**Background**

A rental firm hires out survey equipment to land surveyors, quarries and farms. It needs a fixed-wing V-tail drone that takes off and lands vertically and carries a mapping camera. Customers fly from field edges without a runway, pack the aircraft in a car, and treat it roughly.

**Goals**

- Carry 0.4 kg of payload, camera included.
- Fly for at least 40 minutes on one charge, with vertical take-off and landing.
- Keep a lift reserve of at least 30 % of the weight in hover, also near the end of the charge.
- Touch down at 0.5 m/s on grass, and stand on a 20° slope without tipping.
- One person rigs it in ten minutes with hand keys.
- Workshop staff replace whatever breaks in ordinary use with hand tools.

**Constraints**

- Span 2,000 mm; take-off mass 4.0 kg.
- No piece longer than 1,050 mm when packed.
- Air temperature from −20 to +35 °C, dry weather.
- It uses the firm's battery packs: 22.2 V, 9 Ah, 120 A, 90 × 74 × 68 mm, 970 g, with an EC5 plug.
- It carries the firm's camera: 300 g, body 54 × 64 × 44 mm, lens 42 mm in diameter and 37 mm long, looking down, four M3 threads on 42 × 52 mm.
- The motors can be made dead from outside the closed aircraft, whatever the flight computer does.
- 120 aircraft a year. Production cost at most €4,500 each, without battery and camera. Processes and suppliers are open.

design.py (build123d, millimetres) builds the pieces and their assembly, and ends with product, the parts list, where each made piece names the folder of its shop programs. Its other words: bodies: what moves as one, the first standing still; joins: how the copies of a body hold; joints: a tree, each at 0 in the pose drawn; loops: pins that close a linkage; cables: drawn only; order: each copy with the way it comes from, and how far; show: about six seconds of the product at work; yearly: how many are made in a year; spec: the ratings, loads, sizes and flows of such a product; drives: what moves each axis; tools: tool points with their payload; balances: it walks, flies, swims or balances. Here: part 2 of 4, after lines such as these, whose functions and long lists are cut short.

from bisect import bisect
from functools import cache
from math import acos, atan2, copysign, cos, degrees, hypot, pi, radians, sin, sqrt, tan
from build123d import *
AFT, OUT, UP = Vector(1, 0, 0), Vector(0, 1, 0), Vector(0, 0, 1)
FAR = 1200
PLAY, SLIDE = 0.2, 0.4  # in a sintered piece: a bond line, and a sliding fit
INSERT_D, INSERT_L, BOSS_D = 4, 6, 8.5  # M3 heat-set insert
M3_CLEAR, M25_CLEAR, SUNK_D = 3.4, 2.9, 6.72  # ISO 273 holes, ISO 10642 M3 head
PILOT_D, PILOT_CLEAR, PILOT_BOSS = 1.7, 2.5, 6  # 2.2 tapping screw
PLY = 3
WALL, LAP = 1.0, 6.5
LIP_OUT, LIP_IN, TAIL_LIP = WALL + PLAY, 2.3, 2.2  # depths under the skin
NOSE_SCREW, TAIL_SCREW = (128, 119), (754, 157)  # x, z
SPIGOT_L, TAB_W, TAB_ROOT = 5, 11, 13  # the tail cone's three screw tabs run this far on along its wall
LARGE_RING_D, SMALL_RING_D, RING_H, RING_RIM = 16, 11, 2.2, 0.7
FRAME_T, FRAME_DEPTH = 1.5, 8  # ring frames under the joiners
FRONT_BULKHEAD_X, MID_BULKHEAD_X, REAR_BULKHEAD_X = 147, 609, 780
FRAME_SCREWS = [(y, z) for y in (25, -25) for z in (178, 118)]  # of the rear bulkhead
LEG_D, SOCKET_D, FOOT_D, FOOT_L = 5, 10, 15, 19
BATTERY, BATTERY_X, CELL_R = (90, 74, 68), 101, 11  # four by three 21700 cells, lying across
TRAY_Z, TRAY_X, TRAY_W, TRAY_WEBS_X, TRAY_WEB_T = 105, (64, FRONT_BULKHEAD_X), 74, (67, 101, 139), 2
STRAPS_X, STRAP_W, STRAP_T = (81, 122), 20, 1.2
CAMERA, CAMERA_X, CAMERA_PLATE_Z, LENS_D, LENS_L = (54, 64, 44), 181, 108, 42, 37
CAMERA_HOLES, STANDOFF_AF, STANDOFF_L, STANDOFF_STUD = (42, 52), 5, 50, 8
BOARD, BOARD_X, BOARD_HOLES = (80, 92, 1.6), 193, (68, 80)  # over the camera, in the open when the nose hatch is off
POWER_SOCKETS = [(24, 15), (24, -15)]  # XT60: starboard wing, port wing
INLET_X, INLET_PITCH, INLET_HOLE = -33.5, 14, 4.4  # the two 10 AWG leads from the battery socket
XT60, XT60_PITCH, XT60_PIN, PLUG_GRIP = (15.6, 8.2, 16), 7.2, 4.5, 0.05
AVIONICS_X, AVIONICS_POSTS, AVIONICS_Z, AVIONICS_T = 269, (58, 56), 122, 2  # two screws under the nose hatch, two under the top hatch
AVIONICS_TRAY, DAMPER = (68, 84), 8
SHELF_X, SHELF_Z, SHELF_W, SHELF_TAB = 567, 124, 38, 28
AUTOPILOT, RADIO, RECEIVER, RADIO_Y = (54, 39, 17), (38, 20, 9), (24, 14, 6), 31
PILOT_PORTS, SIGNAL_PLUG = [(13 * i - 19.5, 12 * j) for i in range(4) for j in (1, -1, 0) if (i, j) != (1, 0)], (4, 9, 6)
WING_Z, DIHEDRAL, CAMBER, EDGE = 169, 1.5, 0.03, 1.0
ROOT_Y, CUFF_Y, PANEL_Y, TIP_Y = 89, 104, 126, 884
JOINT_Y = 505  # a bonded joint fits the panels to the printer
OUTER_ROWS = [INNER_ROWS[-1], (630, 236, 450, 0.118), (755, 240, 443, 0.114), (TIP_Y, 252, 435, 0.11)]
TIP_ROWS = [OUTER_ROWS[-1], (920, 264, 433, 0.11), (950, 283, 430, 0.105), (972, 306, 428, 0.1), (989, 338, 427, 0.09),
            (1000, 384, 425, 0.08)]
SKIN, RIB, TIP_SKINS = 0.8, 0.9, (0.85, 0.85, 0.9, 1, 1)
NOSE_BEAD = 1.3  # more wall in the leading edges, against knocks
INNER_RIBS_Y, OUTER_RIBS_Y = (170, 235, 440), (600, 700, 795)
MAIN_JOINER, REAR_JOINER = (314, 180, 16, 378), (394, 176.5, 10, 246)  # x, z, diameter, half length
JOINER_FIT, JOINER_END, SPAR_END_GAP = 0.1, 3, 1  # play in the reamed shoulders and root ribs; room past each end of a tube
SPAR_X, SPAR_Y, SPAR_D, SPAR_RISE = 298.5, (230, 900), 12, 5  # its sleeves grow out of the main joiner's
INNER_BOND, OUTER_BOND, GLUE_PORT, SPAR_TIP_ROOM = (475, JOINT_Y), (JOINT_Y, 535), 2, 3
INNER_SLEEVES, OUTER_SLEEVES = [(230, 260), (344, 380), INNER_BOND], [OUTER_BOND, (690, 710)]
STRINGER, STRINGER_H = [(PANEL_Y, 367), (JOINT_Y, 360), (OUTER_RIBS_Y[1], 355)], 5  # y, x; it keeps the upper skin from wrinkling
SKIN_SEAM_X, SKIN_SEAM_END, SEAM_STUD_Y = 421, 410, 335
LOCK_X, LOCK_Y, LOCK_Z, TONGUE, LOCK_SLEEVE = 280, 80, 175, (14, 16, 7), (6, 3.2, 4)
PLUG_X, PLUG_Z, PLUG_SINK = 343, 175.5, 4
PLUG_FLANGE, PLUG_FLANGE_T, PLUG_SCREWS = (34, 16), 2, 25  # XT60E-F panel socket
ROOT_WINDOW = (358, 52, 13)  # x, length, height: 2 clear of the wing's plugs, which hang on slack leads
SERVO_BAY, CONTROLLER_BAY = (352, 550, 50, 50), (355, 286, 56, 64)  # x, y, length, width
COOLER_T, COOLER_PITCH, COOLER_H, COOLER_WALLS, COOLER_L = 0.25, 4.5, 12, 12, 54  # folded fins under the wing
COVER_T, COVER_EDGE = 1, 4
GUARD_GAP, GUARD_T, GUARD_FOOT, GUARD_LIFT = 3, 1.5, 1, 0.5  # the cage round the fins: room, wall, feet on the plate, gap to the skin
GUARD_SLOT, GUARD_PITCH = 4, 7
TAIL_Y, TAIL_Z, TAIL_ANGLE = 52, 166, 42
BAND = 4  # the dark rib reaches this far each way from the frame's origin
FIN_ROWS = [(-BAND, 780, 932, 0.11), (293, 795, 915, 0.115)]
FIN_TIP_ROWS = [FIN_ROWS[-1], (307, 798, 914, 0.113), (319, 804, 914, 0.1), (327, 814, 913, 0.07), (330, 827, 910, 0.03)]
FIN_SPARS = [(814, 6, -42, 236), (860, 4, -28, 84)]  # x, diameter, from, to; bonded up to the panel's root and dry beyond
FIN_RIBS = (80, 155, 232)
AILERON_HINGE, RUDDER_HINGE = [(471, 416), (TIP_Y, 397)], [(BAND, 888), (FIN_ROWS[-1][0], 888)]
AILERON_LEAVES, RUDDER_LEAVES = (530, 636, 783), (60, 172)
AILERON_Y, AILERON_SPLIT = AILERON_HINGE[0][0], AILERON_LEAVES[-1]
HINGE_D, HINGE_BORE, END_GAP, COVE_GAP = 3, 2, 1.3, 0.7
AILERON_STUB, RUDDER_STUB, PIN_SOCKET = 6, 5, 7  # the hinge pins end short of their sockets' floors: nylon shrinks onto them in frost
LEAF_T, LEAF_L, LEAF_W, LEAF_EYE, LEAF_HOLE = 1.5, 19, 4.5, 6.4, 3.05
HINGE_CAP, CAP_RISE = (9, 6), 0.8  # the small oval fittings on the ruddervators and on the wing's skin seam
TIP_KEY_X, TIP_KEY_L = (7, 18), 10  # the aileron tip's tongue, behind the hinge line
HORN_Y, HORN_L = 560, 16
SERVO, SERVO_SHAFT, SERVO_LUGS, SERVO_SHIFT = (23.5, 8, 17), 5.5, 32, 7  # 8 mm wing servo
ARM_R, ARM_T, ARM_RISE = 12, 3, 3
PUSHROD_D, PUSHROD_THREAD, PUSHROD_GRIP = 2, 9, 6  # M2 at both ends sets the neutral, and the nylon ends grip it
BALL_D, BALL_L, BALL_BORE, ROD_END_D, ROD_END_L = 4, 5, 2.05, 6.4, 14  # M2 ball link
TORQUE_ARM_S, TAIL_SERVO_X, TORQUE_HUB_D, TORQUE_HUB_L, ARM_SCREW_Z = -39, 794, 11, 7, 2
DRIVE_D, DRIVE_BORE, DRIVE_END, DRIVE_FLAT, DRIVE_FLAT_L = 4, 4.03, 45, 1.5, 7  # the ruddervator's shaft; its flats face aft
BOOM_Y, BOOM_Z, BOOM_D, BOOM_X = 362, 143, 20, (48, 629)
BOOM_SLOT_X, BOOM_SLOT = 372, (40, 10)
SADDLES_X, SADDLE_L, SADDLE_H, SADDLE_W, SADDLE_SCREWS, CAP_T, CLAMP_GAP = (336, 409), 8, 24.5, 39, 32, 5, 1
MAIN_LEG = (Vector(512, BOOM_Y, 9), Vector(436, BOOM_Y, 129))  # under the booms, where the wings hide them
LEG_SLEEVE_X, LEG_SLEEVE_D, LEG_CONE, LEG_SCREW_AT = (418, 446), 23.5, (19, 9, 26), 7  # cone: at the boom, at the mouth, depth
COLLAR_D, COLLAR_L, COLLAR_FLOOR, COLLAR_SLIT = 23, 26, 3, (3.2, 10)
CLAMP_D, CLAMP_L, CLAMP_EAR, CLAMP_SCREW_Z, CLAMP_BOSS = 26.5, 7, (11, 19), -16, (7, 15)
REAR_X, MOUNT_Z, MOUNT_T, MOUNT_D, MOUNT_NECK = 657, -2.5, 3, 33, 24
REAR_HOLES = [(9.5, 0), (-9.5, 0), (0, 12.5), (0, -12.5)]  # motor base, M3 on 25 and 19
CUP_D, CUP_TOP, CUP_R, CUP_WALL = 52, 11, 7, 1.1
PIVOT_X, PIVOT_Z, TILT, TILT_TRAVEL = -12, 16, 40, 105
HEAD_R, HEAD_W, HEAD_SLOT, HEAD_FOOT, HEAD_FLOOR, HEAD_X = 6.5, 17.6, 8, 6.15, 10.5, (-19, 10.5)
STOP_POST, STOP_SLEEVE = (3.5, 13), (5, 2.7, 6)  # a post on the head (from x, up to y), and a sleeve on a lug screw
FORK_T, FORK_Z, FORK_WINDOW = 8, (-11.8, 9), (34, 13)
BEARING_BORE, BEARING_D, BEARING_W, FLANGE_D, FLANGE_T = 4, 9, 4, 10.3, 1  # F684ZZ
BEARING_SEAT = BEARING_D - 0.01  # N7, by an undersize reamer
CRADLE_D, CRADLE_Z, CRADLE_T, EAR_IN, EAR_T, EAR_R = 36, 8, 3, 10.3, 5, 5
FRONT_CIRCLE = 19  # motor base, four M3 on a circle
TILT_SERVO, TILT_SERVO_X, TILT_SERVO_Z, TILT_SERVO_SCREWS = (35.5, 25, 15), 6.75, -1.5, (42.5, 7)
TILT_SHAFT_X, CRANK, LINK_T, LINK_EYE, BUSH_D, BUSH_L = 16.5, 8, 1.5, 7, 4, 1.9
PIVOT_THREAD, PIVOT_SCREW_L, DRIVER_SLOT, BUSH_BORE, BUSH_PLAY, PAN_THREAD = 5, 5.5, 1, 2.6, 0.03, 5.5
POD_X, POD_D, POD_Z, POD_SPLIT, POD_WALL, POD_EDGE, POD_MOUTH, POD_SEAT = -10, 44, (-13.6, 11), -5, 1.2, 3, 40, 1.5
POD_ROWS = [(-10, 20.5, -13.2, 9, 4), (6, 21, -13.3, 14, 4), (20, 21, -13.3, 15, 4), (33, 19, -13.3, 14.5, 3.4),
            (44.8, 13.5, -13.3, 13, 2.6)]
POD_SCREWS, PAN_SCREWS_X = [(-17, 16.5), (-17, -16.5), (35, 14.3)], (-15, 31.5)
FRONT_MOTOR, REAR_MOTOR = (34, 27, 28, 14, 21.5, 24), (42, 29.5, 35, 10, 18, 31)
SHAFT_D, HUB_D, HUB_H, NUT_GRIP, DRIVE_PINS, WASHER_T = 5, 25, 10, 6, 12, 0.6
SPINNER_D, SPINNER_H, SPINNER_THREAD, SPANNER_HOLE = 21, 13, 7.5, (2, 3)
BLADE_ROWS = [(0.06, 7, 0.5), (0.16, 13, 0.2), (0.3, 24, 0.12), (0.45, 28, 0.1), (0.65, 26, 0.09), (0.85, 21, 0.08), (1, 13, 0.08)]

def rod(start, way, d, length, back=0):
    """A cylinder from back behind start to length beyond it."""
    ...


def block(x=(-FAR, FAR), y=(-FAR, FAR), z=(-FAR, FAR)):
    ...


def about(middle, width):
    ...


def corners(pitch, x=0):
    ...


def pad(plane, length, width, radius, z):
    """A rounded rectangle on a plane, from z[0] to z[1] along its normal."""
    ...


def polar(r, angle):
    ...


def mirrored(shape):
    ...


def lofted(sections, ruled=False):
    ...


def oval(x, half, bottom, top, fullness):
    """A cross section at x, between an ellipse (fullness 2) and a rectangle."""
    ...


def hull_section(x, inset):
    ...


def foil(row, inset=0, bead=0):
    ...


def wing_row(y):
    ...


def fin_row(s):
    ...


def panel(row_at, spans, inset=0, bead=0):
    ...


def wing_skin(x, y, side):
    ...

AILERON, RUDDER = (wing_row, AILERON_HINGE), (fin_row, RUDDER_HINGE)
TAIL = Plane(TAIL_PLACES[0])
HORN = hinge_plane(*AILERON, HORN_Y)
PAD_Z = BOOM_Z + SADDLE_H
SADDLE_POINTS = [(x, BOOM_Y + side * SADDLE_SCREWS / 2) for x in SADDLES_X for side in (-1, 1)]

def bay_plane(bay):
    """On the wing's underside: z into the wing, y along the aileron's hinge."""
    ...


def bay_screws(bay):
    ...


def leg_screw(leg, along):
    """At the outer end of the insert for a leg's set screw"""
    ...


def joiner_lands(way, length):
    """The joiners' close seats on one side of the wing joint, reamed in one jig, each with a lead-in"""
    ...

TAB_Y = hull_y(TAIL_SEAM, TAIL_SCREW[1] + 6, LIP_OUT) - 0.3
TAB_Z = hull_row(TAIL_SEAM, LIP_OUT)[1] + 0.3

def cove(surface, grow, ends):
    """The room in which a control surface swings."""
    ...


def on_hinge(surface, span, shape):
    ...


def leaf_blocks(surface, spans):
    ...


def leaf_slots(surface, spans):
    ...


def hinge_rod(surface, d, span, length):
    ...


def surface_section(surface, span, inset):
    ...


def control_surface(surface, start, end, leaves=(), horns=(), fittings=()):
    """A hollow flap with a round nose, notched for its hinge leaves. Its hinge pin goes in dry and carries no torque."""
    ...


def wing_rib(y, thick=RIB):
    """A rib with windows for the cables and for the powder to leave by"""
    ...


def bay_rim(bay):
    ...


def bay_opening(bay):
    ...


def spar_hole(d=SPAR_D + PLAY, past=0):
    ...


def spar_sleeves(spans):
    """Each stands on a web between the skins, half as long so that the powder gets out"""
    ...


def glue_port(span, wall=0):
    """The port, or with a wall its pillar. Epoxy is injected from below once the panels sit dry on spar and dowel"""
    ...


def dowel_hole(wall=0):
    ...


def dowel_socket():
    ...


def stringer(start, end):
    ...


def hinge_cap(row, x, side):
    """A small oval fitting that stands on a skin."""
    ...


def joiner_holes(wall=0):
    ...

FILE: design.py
@cache
def make_right_root_rib():
    with BuildPart() as room:
        add(panel(wing_row, (ROOT_Y + FRAME_T, CUFF_Y + 1), 1.2))
        add(joiner_holes(RIB) + [block(x=about(LOCK_X, 3))], mode=Mode.SUBTRACT)
    with BuildPart() as part:
        with Locations((LOCK_X, ROOT_Y, LOCK_Z)):  # the tongue of the wing lock
            Box(*TONGUE, align=(Align.CENTER, Align.MAX, Align.CENTER))
        chamfer(part.faces().sort_by(Axis.Y)[0].edges(), 1)
        add(panel(wing_row, (ROOT_Y, CUFF_Y)))
        add(room.part, mode=Mode.SUBTRACT)
        add(joiner_lands(OUT, PANEL_Y - ROOT_Y) + [rod((LOCK_X, LOCK_Y, LOCK_Z), UP, INSERT_D, 5, back=5)], mode=Mode.SUBTRACT)
        add(pad(Plane((ROOT_WINDOW[0], ROOT_Y, PLUG_Z), AFT, OUT), *ROOT_WINDOW[1:], 3, (-1, 2 * FRAME_T)), mode=Mode.SUBTRACT)
    return part.part


@cache
def make_right_root_cuff():
    with BuildPart() as part:
        add(panel(wing_row, (CUFF_Y, PANEL_Y)))
        add(panel(wing_row, (CUFF_Y - 0.5, PANEL_Y + 1), RIB) - wing_rib(CUFF_Y, 2 * RIB), mode=Mode.SUBTRACT)
        add(joiner_holes(), mode=Mode.SUBTRACT)
    return part.part


@cache
def make_right_inner_panel():
    seam = [wing_skin(x, y, 1) + UP * 0.2 for x, y in (
        (SKIN_SEAM_X, PANEL_Y - 1), (SKIN_SEAM_X, SKIN_SEAM_END), (SKIN_SEAM_X + 1, SKIN_SEAM_END), (wing_row(SKIN_SEAM_END)[2] - 3, SKIN_SEAM_END))]
    with BuildPart() as frame:
        add([wing_rib(y) for y in INNER_RIBS_Y] + [wing_rib(y, 2 * RIB) for y in (PANEL_Y, JOINT_Y, *about(BOOM_Y, SADDLE_SCREWS))])
        add([block(x=about(MAIN_JOINER[0], SKIN)), block(x=about(SKIN_SEAM_X, 1.6)), wing_rib(SKIN_SEAM_END, 1.6) & block(x=(SKIN_SEAM_X, FAR))])
        add(joiner_holes(RIB))
        add(spar_sleeves(INNER_SLEEVES) + dowel_socket() + [glue_port(INNER_BOND, RIB), stringer(*STRINGER[:2])])
        add([rod((x, y, PAD_Z), UP, BOSS_D, 11) for x, y in SADDLE_POINTS])
        add([bay_rim(CONTROLLER_BAY), hinge_rod(AILERON, 7, AILERON_Y - PIN_SOCKET - 1.5, 10), cove(AILERON, RIB, (AILERON_Y - RIB, JOINT_Y + 2))])
    with BuildPart() as room:
        add(panel(wing_row, (PANEL_Y, JOINT_Y), SKIN, NOSE_BEAD))
        add(frame.part, mode=Mode.SUBTRACT)
    with BuildPart() as part:
        add(panel(wing_row, (PANEL_Y, JOINT_Y)))
        add(cove(AILERON, 0, (AILERON_Y, JOINT_Y + 2)), mode=Mode.SUBTRACT)
        add([pad(Plane((x, BOOM_Y, PAD_Z)), SADDLE_L + 4, SADDLE_W + 2, 3, (0, 10)) for x in SADDLES_X])
        add(hinge_cap(wing_row(SEAM_STUD_Y), SKIN_SEAM_X + HINGE_CAP[0] / 2 + 1, 1))
        add(room.part, mode=Mode.SUBTRACT)
        add(joiner_holes() + [bay_opening(CONTROLLER_BAY), hinge_rod(AILERON, HINGE_D + 0.6, AILERON_Y - PIN_SOCKET, 10),
                              pad(Plane((BOOM_SLOT_X - 6, BOOM_Y, PAD_Z)), 30, 18, 6, (0, 10)),
                              *[rod(a, b - a, 1, (b - a).length) for a, b in (seam[:2], seam[2:])]]
            + [rod((x, y, PAD_Z), UP, INSERT_D, INSERT_L + 1.5) for x, y in SADDLE_POINTS], mode=Mode.SUBTRACT)
        add([spar_hole(past=SPAR_END_GAP), dowel_hole(), glue_port(INNER_BOND)], mode=Mode.SUBTRACT)
    return part.part


@cache
def make_right_outer_panel():
    spans, ends = [row[0] for row in OUTER_ROWS], (JOINT_Y - 2, TIP_Y + 2)
    with BuildPart() as frame:
        add([wing_rib(y) for y in OUTER_RIBS_Y] + [wing_rib(y, 2 * RIB) for y in (JOINT_Y, TIP_Y)])
        add([block(x=about(SPAR_X, SKIN)), bay_rim(SERVO_BAY), *leaf_blocks(AILERON, AILERON_LEAVES)])
        add(spar_sleeves(OUTER_SLEEVES) + dowel_socket() + [glue_port(OUTER_BOND, RIB), stringer(*STRINGER[1:])])
    with BuildPart() as room:
        add(panel(wing_row, spans, SKIN, NOSE_BEAD))
        add(cove(AILERON, RIB, ends), mode=Mode.SUBTRACT)
        add(frame.part, mode=Mode.SUBTRACT)
    with BuildPart() as part:
        add(panel(wing_row, spans))
        add(cove(AILERON, 0, ends), mode=Mode.SUBTRACT)
        add(room.part, mode=Mode.SUBTRACT)
        add([spar_hole(), dowel_hole(), glue_port(OUTER_BOND), bay_opening(SERVO_BAY), *leaf_slots(AILERON, AILERON_LEAVES)], mode=Mode.SUBTRACT)
    return part.part


@cache
def make_right_wing_tip():
    spans = [row[0] for row in TIP_ROWS]
    with BuildPart() as room:
        loft([foil(wing_row(y), skin, NOSE_BEAD) for y, skin in zip(spans, TIP_SKINS)])
        add(wing_rib(TIP_Y, 2 * RIB), mode=Mode.SUBTRACT)
        add([spar_hole(SPAR_D + PLAY + 2 * RIB, SPAR_TIP_ROOM + WALL), hinge_rod(AILERON, 5.5, TIP_Y, PIN_SOCKET + 1.5)], mode=Mode.SUBTRACT)
    with BuildPart() as part:
        add(panel(wing_row, spans))
        add(room.part, mode=Mode.SUBTRACT)
        add([spar_hole(past=SPAR_TIP_ROOM), hinge_rod(AILERON, HINGE_D + 0.6, TIP_Y - 1, PIN_SOCKET + 1)], mode=Mode.SUBTRACT)
    return part.part


@cache
def make_right_aileron():
    return control_surface(AILERON, AILERON_Y, AILERON_SPLIT, AILERON_LEAVES[:-1], [HORN_Y])


@cache
def make_right_aileron_tip():
    """Its tongue is bonded into the aileron on the bench, and drives it."""
    key_zone = on_hinge(AILERON, AILERON_SPLIT, block(TIP_KEY_X, about(0, 20), (-2 * TIP_KEY_L, END_GAP + 5)))
    with BuildPart() as part:
        loft([surface_section(AILERON, AILERON_SPLIT + s, SKIN + PLAY / 2) for s in (-END_GAP - TIP_KEY_L, END_GAP + 3)], ruled=True)
        add(key_zone, mode=Mode.INTERSECT)
        add(control_surface(AILERON, AILERON_SPLIT, TIP_Y, fittings=[key_zone]))
    return part.part


def fin_spar_holes(wall=0):
    return [rod((x, start, 0), OUT, d + PLAY + 2 * wall, end - start + SPAR_END_GAP) for x, d, start, end in FIN_SPARS]


def make_tail_root_rib():
    with BuildPart() as room:
        add(panel(fin_row, (-BAND + RIB, BAND + 1), 1.2))
        add(fin_spar_holes(RIB) + [block(x=(RUDDER_HINGE[0][1] - 4, FAR))], mode=Mode.SUBTRACT)
    with BuildPart() as part:
        add(panel(fin_row, (-BAND, BAND)))
        add(room.part, mode=Mode.SUBTRACT)
        add(fin_spar_holes() + [hinge_rod(RUDDER, DRIVE_D + 0.6, -2 * BAND, 4 * BAND)], mode=Mode.SUBTRACT)
    return part.part


def make_tail_panel():
    """Its section is symmetric, so one piece serves both sides."""
    top, window_x = FIN_ROWS[-1][0], (FIN_SPARS[0][0] + FIN_SPARS[1][0]) / 2
    with BuildPart() as frame:
        add([block(y=about(s, RIB)) for s in FIN_RIBS] + [block(y=about(BAND, 2 * RIB))])
        add(pad(Plane((window_x, 0, 0), AFT, OUT), 32, 8, 3.9, (0, top)), mode=Mode.SUBTRACT)
        add(block(about(FIN_SPARS[0][0], SKIN), (0, FIN_RIBS[-1])))
        add(leaf_blocks(RUDDER, RUDDER_LEAVES) + [block(x=(RUDDER_HINGE[0][1] - 8, FAR), y=(top - 2, top + PIN_SOCKET + 1.5))])
    with BuildPart() as room:
        loft([foil(fin_row(s), inset, NOSE_BEAD) for s, inset in ((BAND - 0.5, SKIN), (top, SKIN), (FIN_TIP_ROWS[2][0], 1.2))], ruled=True)
        add(cove(RUDDER, RIB, (0, top)), mode=Mode.SUBTRACT)
        add(frame.part, mode=Mode.SUBTRACT)
    with BuildPart() as part:
        add(panel(fin_row, (BAND, top)))
        add(panel(fin_row, [row[0] for row in FIN_TIP_ROWS]))
        add(cove(RUDDER, 0, (0, top - 0.2)), mode=Mode.SUBTRACT)
        add(room.part, mode=Mode.SUBTRACT)
        add(fin_spar_holes() + leaf_slots(RUDDER, RUDDER_LEAVES) + [hinge_rod(RUDDER, HINGE_D + 0.3, top - 1, PIN_SOCKET + 1)],
            mode=Mode.SUBTRACT)
    return part.part


def make_ruddervator():
    """Its short shaft is bonded in a socket at the root, keyed by a flat; the socket ends 14 short of the first leaf."""
    socket = [hinge_rod(RUDDER, DRIVE_D + PLAY + 2 * RIB, 0, DRIVE_END + 1),
              on_hinge(RUDDER, 0, block(about(0, RIB), about(0, 20), (0, DRIVE_END)))]
    flat = on_hinge(RUDDER, DRIVE_END, block((DRIVE_FLAT + PLAY, DRIVE_D), about(0, 20), (1 - DRIVE_FLAT_L, 1)))
    cap_x = RUDDER_HINGE[0][1] + LEAF_EYE / 2 + 1.2 + HINGE_CAP[0] / 2
    with BuildPart() as part:
        add(control_surface(RUDDER, BAND, FIN_ROWS[-1][0], RUDDER_LEAVES, fittings=socket))
        add(hinge_rod(RUDDER, DRIVE_D + PLAY, 0, DRIVE_END) - flat, mode=Mode.SUBTRACT)
        add([hinge_cap(fin_row(RUDDER_LEAVES[1]), cap_x, side) for side in (1, -1)])
    return part.part


def make_left_root_rib():
    return mirrored(make_right_root_rib())


def make_left_root_cuff():
    return mirrored(make_right_root_cuff())


def make_left_inner_panel():
    return mirrored(make_right_inner_panel())


def make_left_outer_panel():
    return mirrored(make_right_outer_panel())


def make_left_wing_tip():
    return mirrored(make_right_wing_tip())


def make_left_aileron():
    return mirrored(make_right_aileron())


def make_left_aileron_tip():
    return mirrored(make_right_aileron_tip())


# ---------------------------------------------------------------- booms, nacelles and linkages

PIVOT, TILT_SHAFT = Vector(PIVOT_X, PIVOT_Z), Vector(TILT_SHAFT_X, TILT_SERVO_Z)  # in the side view
LINK_L = (TILT_SHAFT - PIVOT).length
LINK_ANGLE = degrees(atan2(TILT_SERVO_Z - PIVOT_Z, TILT_SHAFT_X - PIVOT_X))
CRANK_ANGLE = LINK_ANGLE + TILT_TRAVEL / 2  # on the cradle; square to the link at half travel
CRANK_PIN, CRANK_POSED = polar(CRANK, CRANK_ANGLE), polar(CRANK, CRANK_ANGLE + 90 - TILT)
EAR_OUT, FORK_END, MOUNT_END = EAR_IN + EAR_T, BOOM_X[0] - COLLAR_FLOOR, BOOM_X[1] + COLLAR_FLOOR - REAR_X
FRONT_HOLES = [tuple(polar(FRONT_CIRCLE / 2, 45 + 90 * k))[:2] for k in range(4)]
LUGS_X = about(TILT_SERVO_X, TILT_SERVO_SCREWS[0])
LUG_HOLES = [(LUGS_X[0], TILT_SERVO_Z), *[(LUGS_X[1], z) for z in about(TILT_SERVO_Z, TILT_SERVO_SCREWS[1])[::-1]]]
# Cable ways in the collars: width, height, z. The rear one lays its three wires flat on the motor's plate, 2.5 under the bell's rim.
FORK_WAY, MOUNT_WAY = (12, 12, 0), (14, 6, MOUNT_Z + 2)
SHAFT_CLEAR, LEAD_IN, CUP_SLOT_X, CLAMP_SLIT, CLAMP_BORE = 9, 0.4, -13, 2, COLLAR_D + 0.04


def collar(mouth, way):
    """A slit socket for a 20 x 18 boom tube, with its mouth at x and open toward way."""
    face = Plane((mouth, 0, 0), UP, AFT * way)
    with BuildPart() as part:
        with BuildSketch(face):
            Circle(COLLAR_D / 2)
        extrude(amount=-COLLAR_L)
        with Locations(face):
            CounterSinkHole(BOOM_D / 2, BOOM_D / 2 + LEAD_IN, COLLAR_L - COLLAR_FLOOR, 90)
            Box(2 * COLLAR_D, COLLAR_SLIT[0], 2 * COLLAR_SLIT[1], mode=Mode.SUBTRACT)
    return part.part


def fork_outline():
    """Side view. The cradle swings from the front edge to the slope behind the head."""
    front, (low, high), crown = PIVOT_X - HEAD_R, FORK_Z, PIVOT + polar(HEAD_R, 180 - TILT_TRAVEL)
    stop = crown + polar(14, 90 - TILT_TRAVEL)
    with BuildSketch() as outline:
        with BuildLine():
            ThreePointArc((front, PIVOT_Z), PIVOT + polar(HEAD_R, 135), crown)
            Polyline(crown, stop, (stop.X, high), (FORK_END - 16, high), (FORK_END - 10, -low), (FORK_END, -low), (FORK_END, low),
                     (front, low), (front, PIVOT_Z))
        make_face()
        fillet(outline.vertices().filter_by_position(Axis.Y, high - 0.1, high + 0.1), 3.5)
    return outline.sketch


def fork_windows():
    with BuildSketch() as windows:
        with Locations((TILT_SERVO_X, TILT_SERVO_Z)):
            RectangleRounded(TILT_SERVO[0] + 0.3, TILT_SERVO[2] + 0.3, 2.2)
        with Locations(((FORK_WINDOW[0] + FORK_END) / 2, 0)):
            RectangleRounded(FORK_END - FORK_WINDOW[0], FORK_WINDOW[1] + 3.6, 2.2)
    return windows.sketch


def make_tilt_fork():  # under the fairing
    profile, windows = fork_outline(), fork_windows()
    with BuildPart() as part:
        with BuildSketch(Plane.XZ):
            add(profile)
            add(windows, mode=Mode.SUBTRACT)
            with Locations(*LUG_HOLES):
                Circle(2.5 / 2, mode=Mode.SUBTRACT)
        extrude(amount=FORK_T / 2, both=True)
        with BuildSketch(Plane.XZ):
            add(profile)
            with Locations((HEAD_X[0], HEAD_FOOT)):
                Rectangle(HEAD_X[1] - HEAD_X[0], 2 * PIVOT_Z, align=Align.MIN, mode=Mode.INTERSECT)
        extrude(amount=HEAD_W / 2, both=True)
        with BuildSketch(Plane.XZ):
            add(profile)
            with Locations((STOP_POST[0], HEAD_FOOT)):
                Rectangle(HEAD_X[1] - STOP_POST[0], 2 * PIVOT_Z, align=Align.MIN, mode=Mode.INTERSECT)
        extrude(amount=-STOP_POST[1])
        add(block((-FAR, TILT_SHAFT_X), about(0, HEAD_SLOT), (HEAD_FLOOR, FAR)), mode=Mode.SUBTRACT)
        with Locations(*[Plane((PIVOT_X, side * HEAD_W / 2, PIVOT_Z), AFT, OUT * side) for side in (1, -1)]):
            CounterSinkHole(BEARING_SEAT / 2, BEARING_D / 2 + 0.3, HEAD_W / 2, 90)
        with Locations(*[Plane((x, 0, FORK_Z[0]), AFT, -UP) for x in PAN_SCREWS_X]):
            Hole(2.5 / 2, PAN_THREAD)
            Hole(2.05 / 2, PAN_THREAD + 1.5)
        add(collar(FORK_END + COLLAR_L, 1))
        add(rod((FORK_END, 0, FORK_WAY[2]), AFT, FORK_WAY[0], COLLAR_L), mode=Mode.SUBTRACT)
    return part.part


def cradle_ear():
    with BuildSketch() as ear:
        with BuildLine():
            ThreePointArc((-EAR_R, 0), polar(EAR_R, 225), polar(EAR_R, 300))
            Polyline(polar(EAR_R, 300), (CRANK + 2.5, 0.3), (CRANK + 2.5, CRADLE_Z), (CRADLE_D / 2, CRADLE_Z),
                     (CRADLE_D / 2, CRADLE_Z + CRADLE_T), (-CRADLE_D / 2, CRADLE_Z + CRADLE_T), (-CRADLE_D / 2, CRADLE_Z),
                     (-EAR_R, CRADLE_Z), (-EAR_R, 0))
        make_face()
        fillet([v for v in ear.vertices() if 0 < v.Y <= CRADLE_Z and abs(v.X) < EAR_OUT], 3.2)
    return ear.sketch


def make_tilt_cradle():
    """The motor plate with two ears; z is the motor's axis and the origin lies on the tilt axis."""
    ear = cradle_ear()
    with BuildPart() as part:
        with BuildSketch(Plane.XZ):
            add(ear)
            Circle(PIVOT_THREAD / 2, mode=Mode.SUBTRACT)
        extrude(amount=EAR_OUT, both=True)
        Cylinder(CRADLE_D / 2, CRADLE_D, mode=Mode.INTERSECT)
        Box(CRADLE_D, 2 * EAR_IN, 2 * CRADLE_Z, mode=Mode.SUBTRACT)
        add(rod((CRANK_PIN.X, 0, CRANK_PIN.Y), OUT, 2.5, CRADLE_D), mode=Mode.SUBTRACT)
        Hole(SHAFT_CLEAR / 2)
        with Locations(*[Plane((x, y, CRADLE_Z), AFT, -UP) for x, y in FRONT_HOLES]):
            CounterSinkHole(M3_CLEAR / 2, SUNK_D / 2, CRADLE_T, 90)
    return part.part


def make_pivot_screw():
    """M5, thread-locked in the cradle's ear; its shoulder bears on the bearing's inner ring"""
    r, pin, length = PIVOT_THREAD / 2, (BEARING_BORE - 0.01) / 2, PIVOT_SCREW_L
    with BuildPart() as part:
        with BuildSketch(Plane.XZ):
            Polygon((0, -BEARING_W), (pin - 0.3, -BEARING_W), (pin, 0.3 - BEARING_W), (pin, 0), (r, 0), (r, length - 0.5),
                    (r - 0.5, length), (0, length), align=None)
        revolve()
        with Locations((0, 0, length)):
            Box(3 * r, DRIVER_SLOT, 2 * DRIVER_SLOT, mode=Mode.SUBTRACT)
    return part.part


def make_tilt_link():
    with BuildPart() as part:
        with BuildSketch():
            SlotCenterToCenter(LINK_L, LINK_EYE)
            with GridLocations(LINK_L, 0, 2, 1):
                Circle(BUSH_D / 2, mode=Mode.SUBTRACT)
        extrude(amount=LINK_T / 2, both=True)
    return part.part


def tube(outer, inner, length):
    with BuildPart() as part:
        with BuildSketch():
            Circle(outer / 2)
            if inner:
                Circle(inner / 2, mode=Mode.SUBTRACT)
        extrude(amount=length)
    return part.part


def make_link_bush():
    return tube(BUSH_D - BUSH_PLAY, BUSH_BORE, BUSH_L)


def pod(inset):
    """The nacelle's body: a round cup that runs out into the collar."""
    rows = [(x + inset * (x == POD_ROWS[-1][0]), half - inset * 1.15, low + inset, high - inset, n) for x, half, low, high, n in POD_ROWS]
    with BuildPart() as part:
        with BuildSketch(Plane((POD_X, 0, POD_Z[0] + inset))):
            Circle(POD_D / 2 - inset)
        extrude(amount=POD_Z[1] - POD_Z[0] - 2 * inset)
        fillet(part.edges().filter_by(GeomType.CIRCLE), POD_EDGE - inset)
        loft([oval(*row) for row in rows])
    return part.part


@cache
def pod_shell():
    with BuildPart() as room:
        add(pod(POD_WALL))
        add([rod((x, y, POD_SPLIT + 7), -UP, PILOT_BOSS + 0.6, 20) for x, y in POD_SCREWS]
            + [rod((x, 0, FORK_Z[0]), -UP, FORK_T, 5) for x in PAN_SCREWS_X], mode=Mode.SUBTRACT)
    with BuildPart() as part:
        add(pod(0))
        add(room.part, mode=Mode.SUBTRACT)
    return part.part


def make_nacelle_fairing():
    with BuildPart() as part:
        add(pod_shell())
        split(bisect_by=Plane.XY.offset(POD_SPLIT))
        add(rod((POD_X, 0, POD_SPLIT + 8), UP, POD_MOUTH, 20), mode=Mode.SUBTRACT)
        add(rod((PIVOT_X, 0, PIVOT_Z), -AFT, FRONT_MOTOR[0] + 5, POD_D), mode=Mode.SUBTRACT)  # the motor lies here in cruise
        add(block((POD_X, TILT_SHAFT_X + CRANK), (EAR_OUT - 5, EAR_OUT + 3.8), (POD_SPLIT + 10, FAR)), mode=Mode.SUBTRACT)  # for the link
        add([rod((x, y, POD_SPLIT), UP, PILOT_D, 6) for x, y in POD_SCREWS], mode=Mode.SUBTRACT)
    return part.part


def make_nacelle_pan():
    with BuildPart() as part:
        add(pod_shell())
        split(bisect_by=Plane.XY.offset(POD_SPLIT), keep=Keep.BOTTOM)
        with Locations(*[Plane((x, y, POD_Z[0]), AFT, -UP) for x, y in POD_SCREWS]):
            CounterBoreHole(PILOT_CLEAR / 2, 2.3, POD_SPLIT - POD_Z[0] - POD_SEAT)
        with Locations(*[(x, 0) for x in PAN_SCREWS_X]):
            Hole(M25_CLEAR / 2)
    return part.part


def clamp_outline():
    with BuildSketch() as outline:
        Circle(CLAMP_D / 2)
        Rectangle(*CLAMP_EAR, align=(Align.CENTER, Align.MAX))
        Rectangle(*CLAMP_BOSS[::-1], align=(Align.MIN, Align.CENTER))
        fillet([v for v in outline.vertices() if abs(hypot(v.X, v.Y) - CLAMP_D / 2) < 0.01 and abs(v.Y) > 1], 2.2)
        fillet([v for v in outline.vertices() if hypot(v.X, v.Y) > CLAMP_BOSS[1] + 0.2], 0.6)
    return outline.sketch


def make_collar_clamp():
    """In the view along the boom, x up and its ear inboard. Its screw draws the collar shut; a set screw on top clocks collar and tube."""
    outline = clamp_outline()
    with BuildPart() as part:
        with BuildSketch():
            add(outline)
            Circle(CLAMP_BORE / 2, mode=Mode.SUBTRACT)
            Rectangle(CLAMP_SLIT, CLAMP_D, align=(Align.CENTER, Align.MAX), mode=Mode.SUBTRACT)
        extrude(amount=CLAMP_L / 2, both=True)
        add([rod((0, 0), AFT, 3, CLAMP_D), rod((0, CLAMP_SCREW_Z), AFT, M25_CLEAR, CLAMP_EAR[0] / 2),
             rod((0, CLAMP_SCREW_Z), -AFT, 2.5, CLAMP_EAR[0] / 2)], mode=Mode.SUBTRACT)
    return part.part


def mount_outline():
    with BuildSketch() as outline:
        Circle(MOUNT_D / 2)
        Rectangle(-MOUNT_END, MOUNT_NECK, align=(Align.MAX, Align.CENTER))
        fillet(outline.vertices().filter_by_position(Axis.X, MOUNT_END + 1, -1), 5)
    return outline.sketch


def make_rear_motor_mount():
    plate = mount_outline()
    with BuildPart() as part:
        with BuildSketch(Plane.XY.offset(MOUNT_Z)):  # in the cup
            add(plate)
            Circle(SHAFT_CLEAR / 2, mode=Mode.SUBTRACT)
            with Locations(*REAR_HOLES):
                Circle(M3_CLEAR / 2, mode=Mode.SUBTRACT)
        extrude(amount=-MOUNT_T)
        add(collar(MOUNT_END - COLLAR_L, -1))
        with BuildSketch(Plane((MOUNT_END + PLAY, 0, MOUNT_WAY[2]), OUT, -AFT)):
            SlotOverall(*MOUNT_WAY[:2])
        extrude(amount=COLLAR_L, mode=Mode.SUBTRACT)
    return part.part

CUP_BOTTOM = MOUNT_Z - MOUNT_T - CUP_WALL


def cup_slot():
    with BuildSketch() as slot:
        with Locations((CUP_SLOT_X, 0)):
            RectangleRounded(CUP_D / 2 + CUP_SLOT_X + 3, MOUNT_NECK + 0.6, 3.2, align=(Align.MAX, Align.CENTER))
    return slot.sketch


def make_motor_cup():
    slot = cup_slot()
    with BuildPart() as part:
        with BuildSketch(Plane.XZ):
            for inset, mode in ((0, Mode.ADD), (CUP_WALL, Mode.SUBTRACT)):
                with Locations((0, CUP_BOTTOM + inset)):
                    RectangleRounded(CUP_D - 2 * inset, CUP_D, CUP_R - inset, align=(Align.CENTER, Align.MIN), mode=mode)
            Rectangle(CUP_D, 2 * CUP_TOP, align=(Align.MIN, Align.CENTER), mode=Mode.INTERSECT)
        revolve()
        with BuildSketch():
            add(slot)
            Circle(SHAFT_CLEAR / 2)
            with Locations(*REAR_HOLES):
                Circle(M3_CLEAR / 2)
        extrude(amount=CUP_D, both=True, mode=Mode.SUBTRACT)
    return part.part


def make_boom_saddle():  # in the view along the boom, y up
    with BuildPart() as part:
        with BuildSketch():
            with Locations((0, CLAMP_GAP / 2)):
                Rectangle(SADDLE_W, SADDLE_H - CLAMP_GAP / 2, align=(Align.CENTER, Align.MIN))
            Circle(BOOM_D / 2, mode=Mode.SUBTRACT)
            with Locations((0, SADDLE_H)):
                RectangleRounded(2 * SADDLE_SCREWS - SADDLE_W, 2 * SADDLE_H - BOOM_D - 5, 3.5, mode=Mode.SUBTRACT)
        extrude(amount=SADDLE_L / 2, both=True)
        add([rod((x, 0), OUT, M3_CLEAR, SADDLE_H) for x in about(0, SADDLE_SCREWS)], mode=Mode.SUBTRACT)
    return part.part


def make_saddle_cap():
    with BuildPart() as part:
        with BuildSketch() as outline:
            Circle(BOOM_D / 2 + 2.5)
            Rectangle(SADDLE_W, 2 * CAP_T)
            fillet(outline.vertices().filter_by_position(Axis.X, *about(0, SADDLE_SCREWS)), 2.2)
            Circle(BOOM_D / 2, mode=Mode.SUBTRACT)
            split(bisect_by=Plane.XZ.offset(CLAMP_GAP / 2))
        extrude(amount=SADDLE_L / 2, both=True)
        add([rod((x, 0), -OUT, M3_CLEAR, CAP_T) for x in about(0, SADDLE_SCREWS)], mode=Mode.SUBTRACT)
    return part.part


LEG_WAY = (MAIN_LEG[0] - MAIN_LEG[1]).normalized()
LEG_SCREW = leg_screw(MAIN_LEG, LEG_SCREW_AT)


def make_leg_socket():
    """Bonded on the boom. A set screw holds the leg, so that a broken one can be changed"""
    boom, (root, mouth, depth) = Vector(0, BOOM_Y, BOOM_Z), LEG_CONE
    top, seat = MAIN_LEG[1] - boom, LEG_SCREW.origin - boom
    with BuildPart() as part:
        with BuildSketch(Plane.YZ.offset(LEG_SLEEVE_X[0])):
            Circle(LEG_SLEEVE_D / 2)
        extrude(amount=LEG_SLEEVE_X[1] - LEG_SLEEVE_X[0])
        for d, along in ((root, -BOOM_D / 2 - 2), (mouth, depth)):
            with BuildSketch(Plane(top, OUT, LEG_WAY).offset(along)):
                Circle(d / 2)
        loft()
        add(rod(seat, -OUT, BOSS_D, seat.Y))
        with Locations(*[Plane((x, 0, 0), UP, AFT * way) for x, way in zip(LEG_SLEEVE_X, (-1, 1))]):
            CounterSinkHole((BOOM_D + PLAY) / 2, BOOM_D / 2 + LEAD_IN, BOOM_D, 90)
        with Locations(Plane(top, OUT, LEG_WAY).offset(depth)):
            CounterSinkHole((LEG_D + PLAY) / 2, LEG_D / 2 + LEAD_IN, depth, 90)
        add(rod(seat, -OUT, INSERT_D, seat.Y), mode=Mode.SUBTRACT)
    return part.part


def make_spinner():
    """A domed M5 nut that clamps the propeller."""
    r = SPINNER_D / 2
    with BuildPart() as part:
        with BuildSketch(Plane.XZ):
            with BuildLine():
                Polyline((0, SPINNER_H), (0, 0), (r, 0), (r, SPINNER_H - r))
                RadiusArc((r, SPINNER_H - r), (0, SPINNER_H), -r)
            make_face()
        revolve()
        add([rod((0, 0), UP, SHAFT_D, SPINNER_THREAD), rod((0, 0), UP, 4.2, SPINNER_THREAD + 1.5)], mode=Mode.SUBTRACT)
        add([rod((side * r, 0, SPINNER_H - r), AFT * -side, *SPANNER_HOLE) for side in (1, -1)], mode=Mode.SUBTRACT)  # for a hook spanner
    return part.part


def screw_ring(d):
    """A dished finishing washer under a countersunk M3 hatch screw."""
    with BuildPart() as part:
        with BuildSketch(Plane.XZ):
            Polygon((M3_CLEAR / 2, 0), (d / 2, 0), (d / 2, RING_RIM), (d / 2 - RING_H + RING_RIM, RING_H), (SUNK_D / 2, RING_H),
                    (M3_CLEAR / 2, RING_H - (SUNK_D - M3_CLEAR) / 2), align=None)
        revolve()
    return part.part


def make_large_screw_ring():
    return screw_ring(LARGE_RING_D)


def make_small_screw_ring():
    return screw_ring(SMALL_RING_D)


def make_foot():
    with BuildPart() as part:
        with BuildSketch(Plane.XZ):
            Ellipse(FOOT_D / 2, FOOT_L / 2)
            split(bisect_by=Plane.YZ)
        revolve()
        add(rod((0, 0), UP, LEG_D + 0.1, FOOT_L), mode=Mode.SUBTRACT)
    return part.part


def linkage(hinge, shaft):
    """The plane of a servo's arm, with x toward the hinge and y along the arm, and the pushrod's length."""
    shaft -= hinge.z_dir * (shaft - hinge.origin).dot(hinge.z_dir)
    return Plane(shaft, hinge.origin - shaft, hinge.z_dir), (hinge.origin - shaft).length


AILERON_DRIVE, AILERON_ROD_L = linkage(HORN.offset((LEAF_T - ARM_T) / 2),
                                       bay_plane(SERVO_BAY).from_local_coords((SERVO_SHIFT, 0, COVER_T + SERVO[1] / 2)))
RUDDER_DRIVE, RUDDER_ROD_L = linkage(Plane(TAIL.from_local_coords((RUDDER_HINGE[0][1], TORQUE_ARM_S, 0)), AFT, -TAIL.y_dir),
                                     TAIL.from_local_coords((TAIL_SERVO_X, TORQUE_ARM_S, 0)))
AILERON_BALLS, TAIL_BALLS = ([Plane(drive.location * Location((x, ARM_R, (ARM_T + BALL_L) / 2), turn)) for x, turn in ((0, 0), (length, 180))]
                             for drive, length in ((AILERON_DRIVE, AILERON_ROD_L), (RUDDER_DRIVE, RUDDER_ROD_L)))
TORQUE_ARM = Plane(RUDDER_DRIVE.from_local_coords((RUDDER_ROD_L, 0)), RUDDER_DRIVE.y_dir, RUDDER_DRIVE.z_dir)
ARM_SCREW = Plane(TORQUE_ARM.offset(ARM_SCREW_Z).origin + AFT * TORQUE_HUB_D / 2, UP, AFT)
RUDDER_SHAFT_S, DRIVE_BUSH_S = TORQUE_ARM_S - TORQUE_HUB_L + ARM_T / 2, TORQUE_ARM_S + ARM_T / 2 + 1.3
RUDDER_SHAFT_L, AILERON_SHAFT_L = DRIVE_END - RUDDER_SHAFT_S, TIP_Y - AILERON_Y + 2 * AILERON_STUB
RUDDER_PIN_L = RUDDER_HINGE[1][0] + RUDDER_STUB - DRIVE_END


def make_hinge_leaf():
    with BuildPart() as part:
        with BuildSketch():
            Circle(LEAF_EYE / 2)
            Rectangle(LEAF_L, LEAF_W, align=(Align.MAX, Align.CENTER))
            Circle(LEAF_HOLE / 2, mode=Mode.SUBTRACT)
        extrude(amount=LEAF_T / 2, both=True)
        chamfer(part.edges().filter_by(Axis.Z).group_by(Axis.X)[0], 0.8)
    return part.part


def make_aileron_horn():
    with BuildPart() as part:
        with BuildSketch() as outline:
            Polygon((-3.8, -3.8), (HORN_L - PLAY, -2), (HORN_L - PLAY, 4), (2, ARM_R + 2.8), (-2.8, ARM_R + 2.8), (-2.8, ARM_R - 1.5), (0, 4.2),
                    (-3.8, 3.4), align=None)
            fillet(outline.vertices(), 1)
            Circle(LEAF_HOLE / 2, mode=Mode.SUBTRACT)
            with Locations((0, ARM_R)):
                Circle(BALL_BORE / 2, mode=Mode.SUBTRACT)
        extrude(amount=LEAF_T / 2, both=True)
    return part.part


def torque_arm_outline():
    with BuildSketch() as outline:
        with BuildLine():
            lean = degrees(acos((TORQUE_HUB_D / 2 - 2.5) / ARM_R))
            hub = ThreePointArc(*[polar(TORQUE_HUB_D / 2, a) for a in (lean, 180, -lean)])
            tip = ThreePointArc(*[AFT * ARM_R + polar(2.5, a) for a in (-lean, 0, lean)])
            Line(hub @ 1, tip @ 0)
            Line(tip @ 1, hub @ 0)
        make_face()
    return outline.sketch


def make_torque_arm():  # on the ruddervator's shaft, in the tail cone
    blade = torque_arm_outline()
    with BuildPart() as part:
        with BuildSketch():
            add(blade)
            with Locations((ARM_R, 0)):
                Circle(PUSHROD_D / 2, mode=Mode.SUBTRACT)
        extrude(amount=ARM_T / 2, both=True)
        add(rod((0, 0), UP, TORQUE_HUB_D, TORQUE_HUB_L - ARM_T / 2))
        with Locations(Plane((0, 0, -ARM_T / 2), AFT, -UP)):
            CounterSinkHole(DRIVE_BORE / 2, DRIVE_D / 2 + LEAD_IN, TORQUE_HUB_L, 90)
        add(rod((0, 0, ARM_SCREW_Z), OUT, 3, TORQUE_HUB_D, back=TORQUE_HUB_D), mode=Mode.SUBTRACT)  # tapped through, to serve both sides
    return part.part


def make_aileron_shaft():  # the hinge pin, captive between inner panel and wing tip
    return tube(HINGE_D, HINGE_BORE, AILERON_SHAFT_L)


def make_ruddervator_pin():  # captive between the ruddervator's shaft and the panel's tip
    return tube(HINGE_D, HINGE_BORE, RUDDER_PIN_L)


def make_ruddervator_shaft():
    """One flat takes the torque arm's set screw, the other keys the ruddervator"""
    with BuildPart() as part:
        Cylinder(DRIVE_D / 2, RUDDER_SHAFT_L, align=(Align.CENTER, Align.CENTER, Align.MIN))
        chamfer(part.edges().filter_by(GeomType.CIRCLE), LEAD_IN)
        with Locations((DRIVE_FLAT, 0, 0), (DRIVE_FLAT, 0, RUDDER_SHAFT_L)):
            Box(DRIVE_D, DRIVE_D, 2 * DRIVE_FLAT_L, align=(Align.MIN, Align.CENTER, Align.CENTER), mode=Mode.SUBTRACT)
    return part.part


def pushrod_length(centres):
    """Of a straight rod between two ball links"""
    return round(centres - 2 * (ROD_END_L - PUSHROD_GRIP))


def make_aileron_pushrod():
    return tube(PUSHROD_D, 0, pushrod_length(AILERON_ROD_L))


def make_tail_pushrod():
    return tube(PUSHROD_D, 0, pushrod_length(RUDDER_ROD_L))


# ---------------------------------------------------------------- plates

def bay_cover(bay, slot=None):
    with BuildPart() as part:
        with BuildSketch():
            RectangleRounded(*bay[2:], 4)
            with Locations(*bay_screws(bay)):
                Circle(PILOT_CLEAR / 2, mode=Mode.SUBTRACT)
            if slot:
                with Locations((slot.X, slot.Y)):
                    SlotOverall(18, ARM_T + 1.5, mode=Mode.SUBTRACT)
        extrude(amount=COVER_T / 2, both=True)
    return part.part


def make_servo_cover():
    return bay_cover(SERVO_BAY, bay_plane(SERVO_BAY).to_local_coords(AILERON_DRIVE.origin))


def make_controller_plate():
    """Flush in the wing's underside, it cools two motor controllers."""
    return bay_cover(CONTROLLER_BAY)


def make_cooling_fins():
    """Folded strip, bonded under the controller plate with heat-conducting epoxy: 215 cm2 shed 12 W of hover at 46 K when bare; under the guard this must be tested"""
    with BuildPart() as part:
        with BuildSketch(Plane.XZ):
            with Locations(*[(k * COOLER_PITCH, COOLER_H / 2) for k in range(COOLER_WALLS)]):
                Rectangle(COOLER_T, COOLER_H)
            with Locations(*[(k * COOLER_PITCH, (COOLER_H - COOLER_T) * (k % 2)) for k in range(COOLER_WALLS - 1)]):
                Rectangle(COOLER_PITCH, COOLER_T, align=Align.MIN)
        extrude(amount=-COOLER_L)
    return part.part


def make_fin_guard():
    """A cage that keeps fingers off the hot fins. The controller plate's screws pass its floor and hold its feet"""
    length, width, depth = COOLER_L + 2 * (GUARD_GAP + GUARD_T), CONTROLLER_BAY[3] + 1, COOLER_H + GUARD_GAP + GUARD_T
    screws = bay_screws(CONTROLLER_BAY)
    with BuildPart() as cage:
        add(pad(Plane.XY, length, width, 4, (GUARD_LIFT, depth)))
        add(pad(Plane.XY, length - 2 * GUARD_T, width - 2 * GUARD_T, 4 - GUARD_T, (0, depth - GUARD_T)), mode=Mode.SUBTRACT)
        add([block(x, about(k * GUARD_PITCH, GUARD_SLOT), (3, FAR)) for k in range(-4, 5) for x in ((1, FAR), (-FAR, -1))], mode=Mode.SUBTRACT)
    with BuildPart() as part:
        add(pad(Plane.XY, *CONTROLLER_BAY[2:], 4, (0, GUARD_FOOT)))
        add(block(y=about(0, COOLER_PITCH * (COOLER_WALLS - 1) + 1.5)), mode=Mode.SUBTRACT)
        add(cage.part)
        add([rod((*p, 0), UP, PILOT_CLEAR, 3, back=1) for p in screws] + [rod((*p, 3), UP, 5, depth) for p in screws], mode=Mode.SUBTRACT)
    return part.part


def bulkhead(x, inset, windows):
    """A plywood frame drawn in the view along x, y up; windows: height of the middle, width, height, radius"""
    section = Plane.YZ.offset(x).to_local_coords(hull_section(x, inset))
    with BuildPart() as part:
        extrude(section, PLY, dir=UP)
        with BuildSketch():
            for z, *size in windows:
                with Locations((0, z)):
                    RectangleRounded(*size)
        extrude(amount=PLY, mode=Mode.SUBTRACT)
    return part.part


def make_front_bulkhead():
    return bulkhead(FRONT_BULKHEAD_X, LIP_IN + 0.1, [(164, 96, 62, 28), (101, 72, 32, 14)])


def make_middle_bulkhead():
    shelf_slot = (SHELF_Z + PLY / 2, SHELF_TAB + PLAY, PLY + PLAY, 0.1)
    return bulkhead(MID_BULKHEAD_X + PLY, WALL + 0.05, [(164, 100, 60, 28), (104, 76, 28, 13), shelf_slot])


def make_rear_bulkhead():
    """The two tail servos are bonded in its slanting slots, and come out with it."""
    seat = RUDDER_DRIVE.offset(-ARM_RISE).origin
    with BuildPart() as part:
        add(bulkhead(REAR_BULKHEAD_X + PLY, WALL + 0.05, [(169, 44, 20, 9), (129, 44, 16, 7)]))
        with BuildSketch():
            with Locations(Location((seat.Y, seat.Z), TAIL_ANGLE)):
                Rectangle(SERVO[2] + 0.5, SERVO[1] + PLAY, align=(Align.MIN, Align.CENTER))
            with Locations((TAB_Y, TAIL_SCREW[1])):
                Rectangle(4 * INSERT_L, TAB_W + 2)
            with Locations((0, TAB_Z)):
                Rectangle(TAB_W + 2, 2 * INSERT_L + 2)
            mirror(about=Plane.YZ)
            with Locations(*FRAME_SCREWS):
                Circle(M25_CLEAR / 2)
        extrude(amount=PLY, mode=Mode.SUBTRACT)
    return part.part


def make_battery_tray():
    with BuildPart() as part:
        with BuildSketch():
            RectangleRounded(TRAY_X[1] - TRAY_X[0], TRAY_W, 4)
            with Locations(*[(x - sum(TRAY_X) / 2, 0) for x in STRAPS_X]):
                RectangleRounded(STRAP_W + 2, TRAY_W - 28, 8, mode=Mode.SUBTRACT)
        extrude(amount=PLY)
    return part.part


def make_camera_plate():
    with BuildPart() as part:
        with BuildSketch():
            with Locations((BOARD_X - CAMERA_X, 0)):
                RectangleRounded(*BOARD[:2], 5)
            Circle(LENS_D / 2 + 0.5, mode=Mode.SUBTRACT)
            with Locations(*corners(CAMERA_HOLES), *corners(BOARD_HOLES, BOARD_X - CAMERA_X)):
                Circle(M3_CLEAR / 2, mode=Mode.SUBTRACT)
        extrude(amount=PLY)
    return part.part


def make_avionics_tray():
    with BuildPart() as part:
        with BuildSketch():
            RectangleRounded(*AVIONICS_TRAY, 8)
            with Locations(*corners(AVIONICS_POSTS)):
                Circle(M3_CLEAR / 2, mode=Mode.SUBTRACT)
        extrude(amount=AVIONICS_T)
    return part.part


def make_antenna_shelf():
    with BuildPart() as part:
        with BuildSketch():
            RectangleRounded(MID_BULKHEAD_X - SHELF_X, SHELF_W, 4, align=(Align.MAX, Align.CENTER))
            Rectangle(4 * PLY, SHELF_TAB)
        extrude(amount=PLY)
    return part.part


def make_power_board():
    with BuildPart() as part:
        with BuildSketch():
            Rectangle(*BOARD[:2])
            with Locations(*corners(BOARD_HOLES)):
                Circle(3.2 / 2, mode=Mode.SUBTRACT)
            with Locations(*[(x, pin) for x, y in POWER_SOCKETS for pin in about(y, XT60_PITCH)]):
                Circle(XT60_PIN / 2, mode=Mode.SUBTRACT)
            with Locations(*[(INLET_X, y) for y in about(0, INLET_PITCH)]):
                Circle(INLET_HOLE / 2, mode=Mode.SUBTRACT)
        extrude(amount=BOARD[2])
    return part.part


# ---------------------------------------------------------------- bought parts

MOTOR_BASE, STACK_Z, MOTOR_TUBE = 4, 7, 11


def stator(motor, holes):
    """Base, bearing tube and twelve wound teeth of an outrunner."""
    bell_d, _, stack_d, stack, *_ = motor
    with BuildPart() as part:
        with BuildSketch():
            Circle(bell_d / 2 - 1)
            with Locations(*holes):
                Circle(1.5, mode=Mode.SUBTRACT)
            with PolarLocations(bell_d / 2 - 5, 4, degrees(atan2(*holes[0])) + 45):
                SlotOverall(9, 4, rotation=90, mode=Mode.SUBTRACT)
        extrude(amount=MOTOR_BASE)
        with BuildSketch(Plane.XY.offset(STACK_Z)):
            Circle(stack_d / 2)
            with PolarLocations(stack_d / 2, 12):
                Rectangle(stack_d / 2 - 1, 1.4, mode=Mode.SUBTRACT)
        extrude(amount=stack)
        add(rod((0, 0), UP, MOTOR_TUBE, STACK_Z + stack + 1))
        add([rod((0, 0), UP, SHAFT_D + 0.06, bell_d), rod((0, 0), UP, SHAFT_CLEAR, 2)], mode=Mode.SUBTRACT)
    return part.part


def bell(motor):
    """Vented bell with fourteen magnets, M5 shaft, retaining collar and two drive pins."""
    d, height, stack_d, stack, shoulder_z, top_d = motor
    r, shaft, seat, tip = d / 2, SHAFT_D / 2, STACK_Z + stack + 1.05, height + HUB_H + NUT_GRIP
    with BuildPart() as part:
        with BuildSketch(Plane.XZ):
            with BuildLine():
                Polyline((top_d / 2, height - 1.5), (top_d / 2, height), (shaft, height), (shaft, tip), (0, tip), (0, 0.5), (4, 0.5),
                         (4, 1.95), (shaft, 1.95), (shaft, seat), (4, seat), (4, height - 3), (top_d / 2 - 1, height - 3),
                         (r - 1, shoulder_z), (r - 1, STACK_Z - 1.5), (r, STACK_Z - 1.5), (r, shoulder_z))
                RadiusArc((r, shoulder_z), (top_d / 2, height - 1.5), -0.7 * r)
            make_face()
        revolve()
        with BuildSketch(Plane.XY.offset(shoulder_z)):
            with PolarLocations((d + top_d) / 4 - 0.3, 6):
                SlotOverall(7, 2.6, rotation=90)
        extrude(amount=height, mode=Mode.SUBTRACT)
        with BuildSketch(Plane.XY.offset(STACK_Z)):
            with PolarLocations(stack_d / 2 + 0.4, 14):
                Rectangle(r - 1.1 - stack_d / 2, stack_d / 6, align=(Align.MIN, Align.CENTER))
        extrude(amount=stack)
        add([rod((x, 0, height), UP, 2, 2.5) for x in about(0, DRIVE_PINS)])
    return part.part


@cache
def propeller(size):
    """Turns counter-clockwise, seen from the spinner."""
    diameter, pitch, blades, rake = size
    sections = []
    for share, chord, thick in BLADE_ROWS:
        r = share * diameter / 2
        twist = Pos(0, 0, HUB_H / 2 + r * tan(radians(rake))) * Rot(0, min(degrees(atan2(pitch, 2 * pi * r)), 27), 0)
        sections.append(twist * foil((r, -0.4 * chord, 0.6 * chord, thick, CAMBER, 0)))
    blade = lofted(sections)
    with BuildPart() as part:
        add(rod((0, 0), UP, HUB_D, HUB_H).rotate(Axis.Z, 45))
        fillet(part.edges().sort_by(Axis.Z)[-1], 1.5)
        with PolarLocations(0, blades):
            add(blade)
        Hole(SHAFT_D / 2 + 0.05)
        add([rod((x, 0), UP, 2.1, 3) for x in about(0, DRIVE_PINS)], mode=Mode.SUBTRACT)
    return part.part


def case(size, radius=2):
    """A boxed unit that stands on z = 0."""
    with BuildPart() as part:
        with BuildSketch():
            RectangleRounded(*size[:2], radius)
        extrude(amount=size[2])
        chamfer(part.edges().group_by(Axis.Z)[-1], 0.8)
    return part.part


def make_battery():
    with BuildPart() as part:
        with BuildSketch(Plane.XZ):
            RectangleRounded(BATTERY[0], BATTERY[2], CELL_R, align=(Align.CENTER, Align.MIN))
        extrude(amount=BATTERY[1] / 2, both=True)
        fillet([edge for face in part.faces().filter_by(Axis.Y) for edge in face.edges()], 1.5)
    return part.part


def make_standoff():
    with BuildPart() as part:
        with BuildSketch():
            RegularPolygon(STANDOFF_AF / 2, 6, major_radius=False)
        extrude(amount=STANDOFF_L)
        add(rod((0, 0), -UP, 3, STANDOFF_STUD))
        add(rod((0, 0, STANDOFF_L), -UP, 3, STANDOFF_STUD), mode=Mode.SUBTRACT)
    return part.part


def make_link_ball():
    with BuildPart() as part:
        Sphere(BALL_D / 2)
        Cylinder(1.5, BALL_L)
        Hole(BALL_BORE / 2)
    return part.part


def make_rod_end():
    with BuildPart() as part:
        Cylinder(ROD_END_D / 2, 2.2, rotation=(0, 0, 180))
        add(rod((ROD_END_L, 0), -AFT, BALL_D, ROD_END_L - 2.3))
        Sphere(BALL_D / 2 + 0.01, mode=Mode.SUBTRACT)
        add(rod((ROD_END_L, 0), -AFT, PUSHROD_D, PUSHROD_THREAD), mode=Mode.SUBTRACT)
    return part.part


def make_horn_nut():  # ISO 4032 M2
    with BuildPart() as part:
        with BuildSketch():
            RegularPolygon(2, 6, major_radius=False)
            Circle(1, mode=Mode.SUBTRACT)
        extrude(amount=1.6)
    return part.part


def make_servo():
    """The output shaft is the z axis, the top of the case z = 0."""
    with BuildPart() as part:
        with Locations((SERVO_SHAFT - SERVO[0] / 2, 0, -SERVO[2] / 2)):
            Box(*SERVO)
            with Locations((0, 0, 4)):
                Box(SERVO_LUGS, SERVO[1], 1.2)
                with GridLocations(SERVO_LUGS - 4, 0, 2, 1):
                    Hole(1)
        Hole(2.03, 3)
    return part.part


def servo_arm(spline, reach, z, hole):
    with BuildPart() as part:
        with BuildSketch(Plane.XY.offset(z[0])):
            Circle(spline / 2 + 1.5)
            SlotCenterPoint((reach / 2, 0), (reach, 0), hole + 3)
            with Locations((reach, 0)):
                Circle(hole / 2, mode=Mode.SUBTRACT)
        extrude(amount=z[1] - z[0])
        add(rod((0, 0), UP, spline, z[0], back=2.95))
    return part.part


TILT_SERVO_TOP, TILT_LUG_T = 10, 2  # y of the case's top


def make_tilt_servo():
    """In the nacelle's frame: its lugs lie on the fork's starboard face."""
    with BuildPart() as part:
        with BuildSketch(Plane((TILT_SERVO_X, TILT_SERVO_TOP, TILT_SERVO_Z), AFT, -OUT)):
            RectangleRounded(TILT_SERVO[0], TILT_SERVO[2], 2.5)
        extrude(amount=TILT_SERVO[1])
        with BuildSketch(Plane((TILT_SERVO_X, FORK_T / 2, TILT_SERVO_Z), AFT, OUT)):
            RectangleRounded(TILT_SERVO_SCREWS[0] + 6, TILT_SERVO_SCREWS[1] + 6, 2)
        extrude(amount=TILT_LUG_T)
        add([rod((x, 0, z), OUT, M25_CLEAR, FORK_T) for x, z in LUG_HOLES], mode=Mode.SUBTRACT)
        add(rod((TILT_SHAFT_X, TILT_SERVO_TOP, TILT_SERVO_Z), -OUT, 5.06, 3), mode=Mode.SUBTRACT)
    return part.part


def make_boom():
    with BuildPart() as part:
        with BuildSketch(Plane.YZ.offset(BOOM_X[0])):
            Circle(BOOM_D / 2)
            Circle(BOOM_D / 2 - 1, mode=Mode.SUBTRACT)
        extrude(amount=BOOM_X[1] - BOOM_X[0])
        with BuildSketch():  # cable slot and clocking holes
            with Locations((BOOM_SLOT_X, 0)):
                SlotOverall(*BOOM_SLOT)
            with Locations(*[(x, 0) for x in CLAMPS_X]):
                Circle(1.55)
        extrude(amount=BOOM_D, mode=Mode.SUBTRACT)
    return part.part


def grommet(length, width):
    """It lines a cable hole from z = 0 down, and its lip lies on the rim."""
    with BuildPart() as part:
        for grow, z, depth, mode in ((0, 0, -3, Mode.ADD), (2, 0, 1, Mode.ADD), (-2, 1, -4, Mode.SUBTRACT)):
            with BuildSketch(Plane.XY.offset(z)):
                if length > width:
                    SlotOverall(length + grow, width + grow)
                else:
                    Circle((width + grow) / 2)
            extrude(amount=depth, mode=mode)
    return part.part


def make_bearing_outer():
    with BuildPart() as part:
        add([tube(BEARING_D, 5.7, BEARING_W), tube(FLANGE_D, 5.7, FLANGE_T)])
    return part.part


def make_root_socket():
    """XT60E-F: the flange lies on z = 0 and the mouth faces +z."""
    body = power_socket(XT60)
    with BuildPart() as part:
        with BuildSketch():
            RectangleRounded(*PLUG_FLANGE, 1.5)
            Rectangle(XT60[0] - 2, XT60[1] - 2, mode=Mode.SUBTRACT)
            with GridLocations(PLUG_SCREWS, 0, 2, 1):
                Circle(M25_CLEAR / 2, mode=Mode.SUBTRACT)
        extrude(amount=PLUG_FLANGE_T)
        with Locations((0, 0, PLUG_SINK - XT60[2])):
            add(body)
    return part.part


def power_socket(size, pins=()):
    with BuildPart() as part:
        add([case(size), *[rod((x, 0), -UP, XT60_PIN - 0.2, 3.5) for x in pins]])
        add(pad(Plane.XY, size[0] - 2, size[1] - 2, 1, (size[2] / 2, size[2])), mode=Mode.SUBTRACT)
    return part.part


def power_plug(size):
    with BuildPart() as part:
        add([case((*size[:2], size[2] / 2)), pad(Plane.XY, *[side - 2 + PLUG_GRIP for side in size[:2]], 1, (-size[2] / 2, 0))])
    return part.part


def make_autopilot():
    with BuildPart() as part:
        add(case(AUTOPILOT, 3))
        with Locations(*[(x, y, AUTOPILOT[2]) for x, y in PILOT_PORTS]):
            add(signal_plug(0), mode=Mode.SUBTRACT)
    return part.part
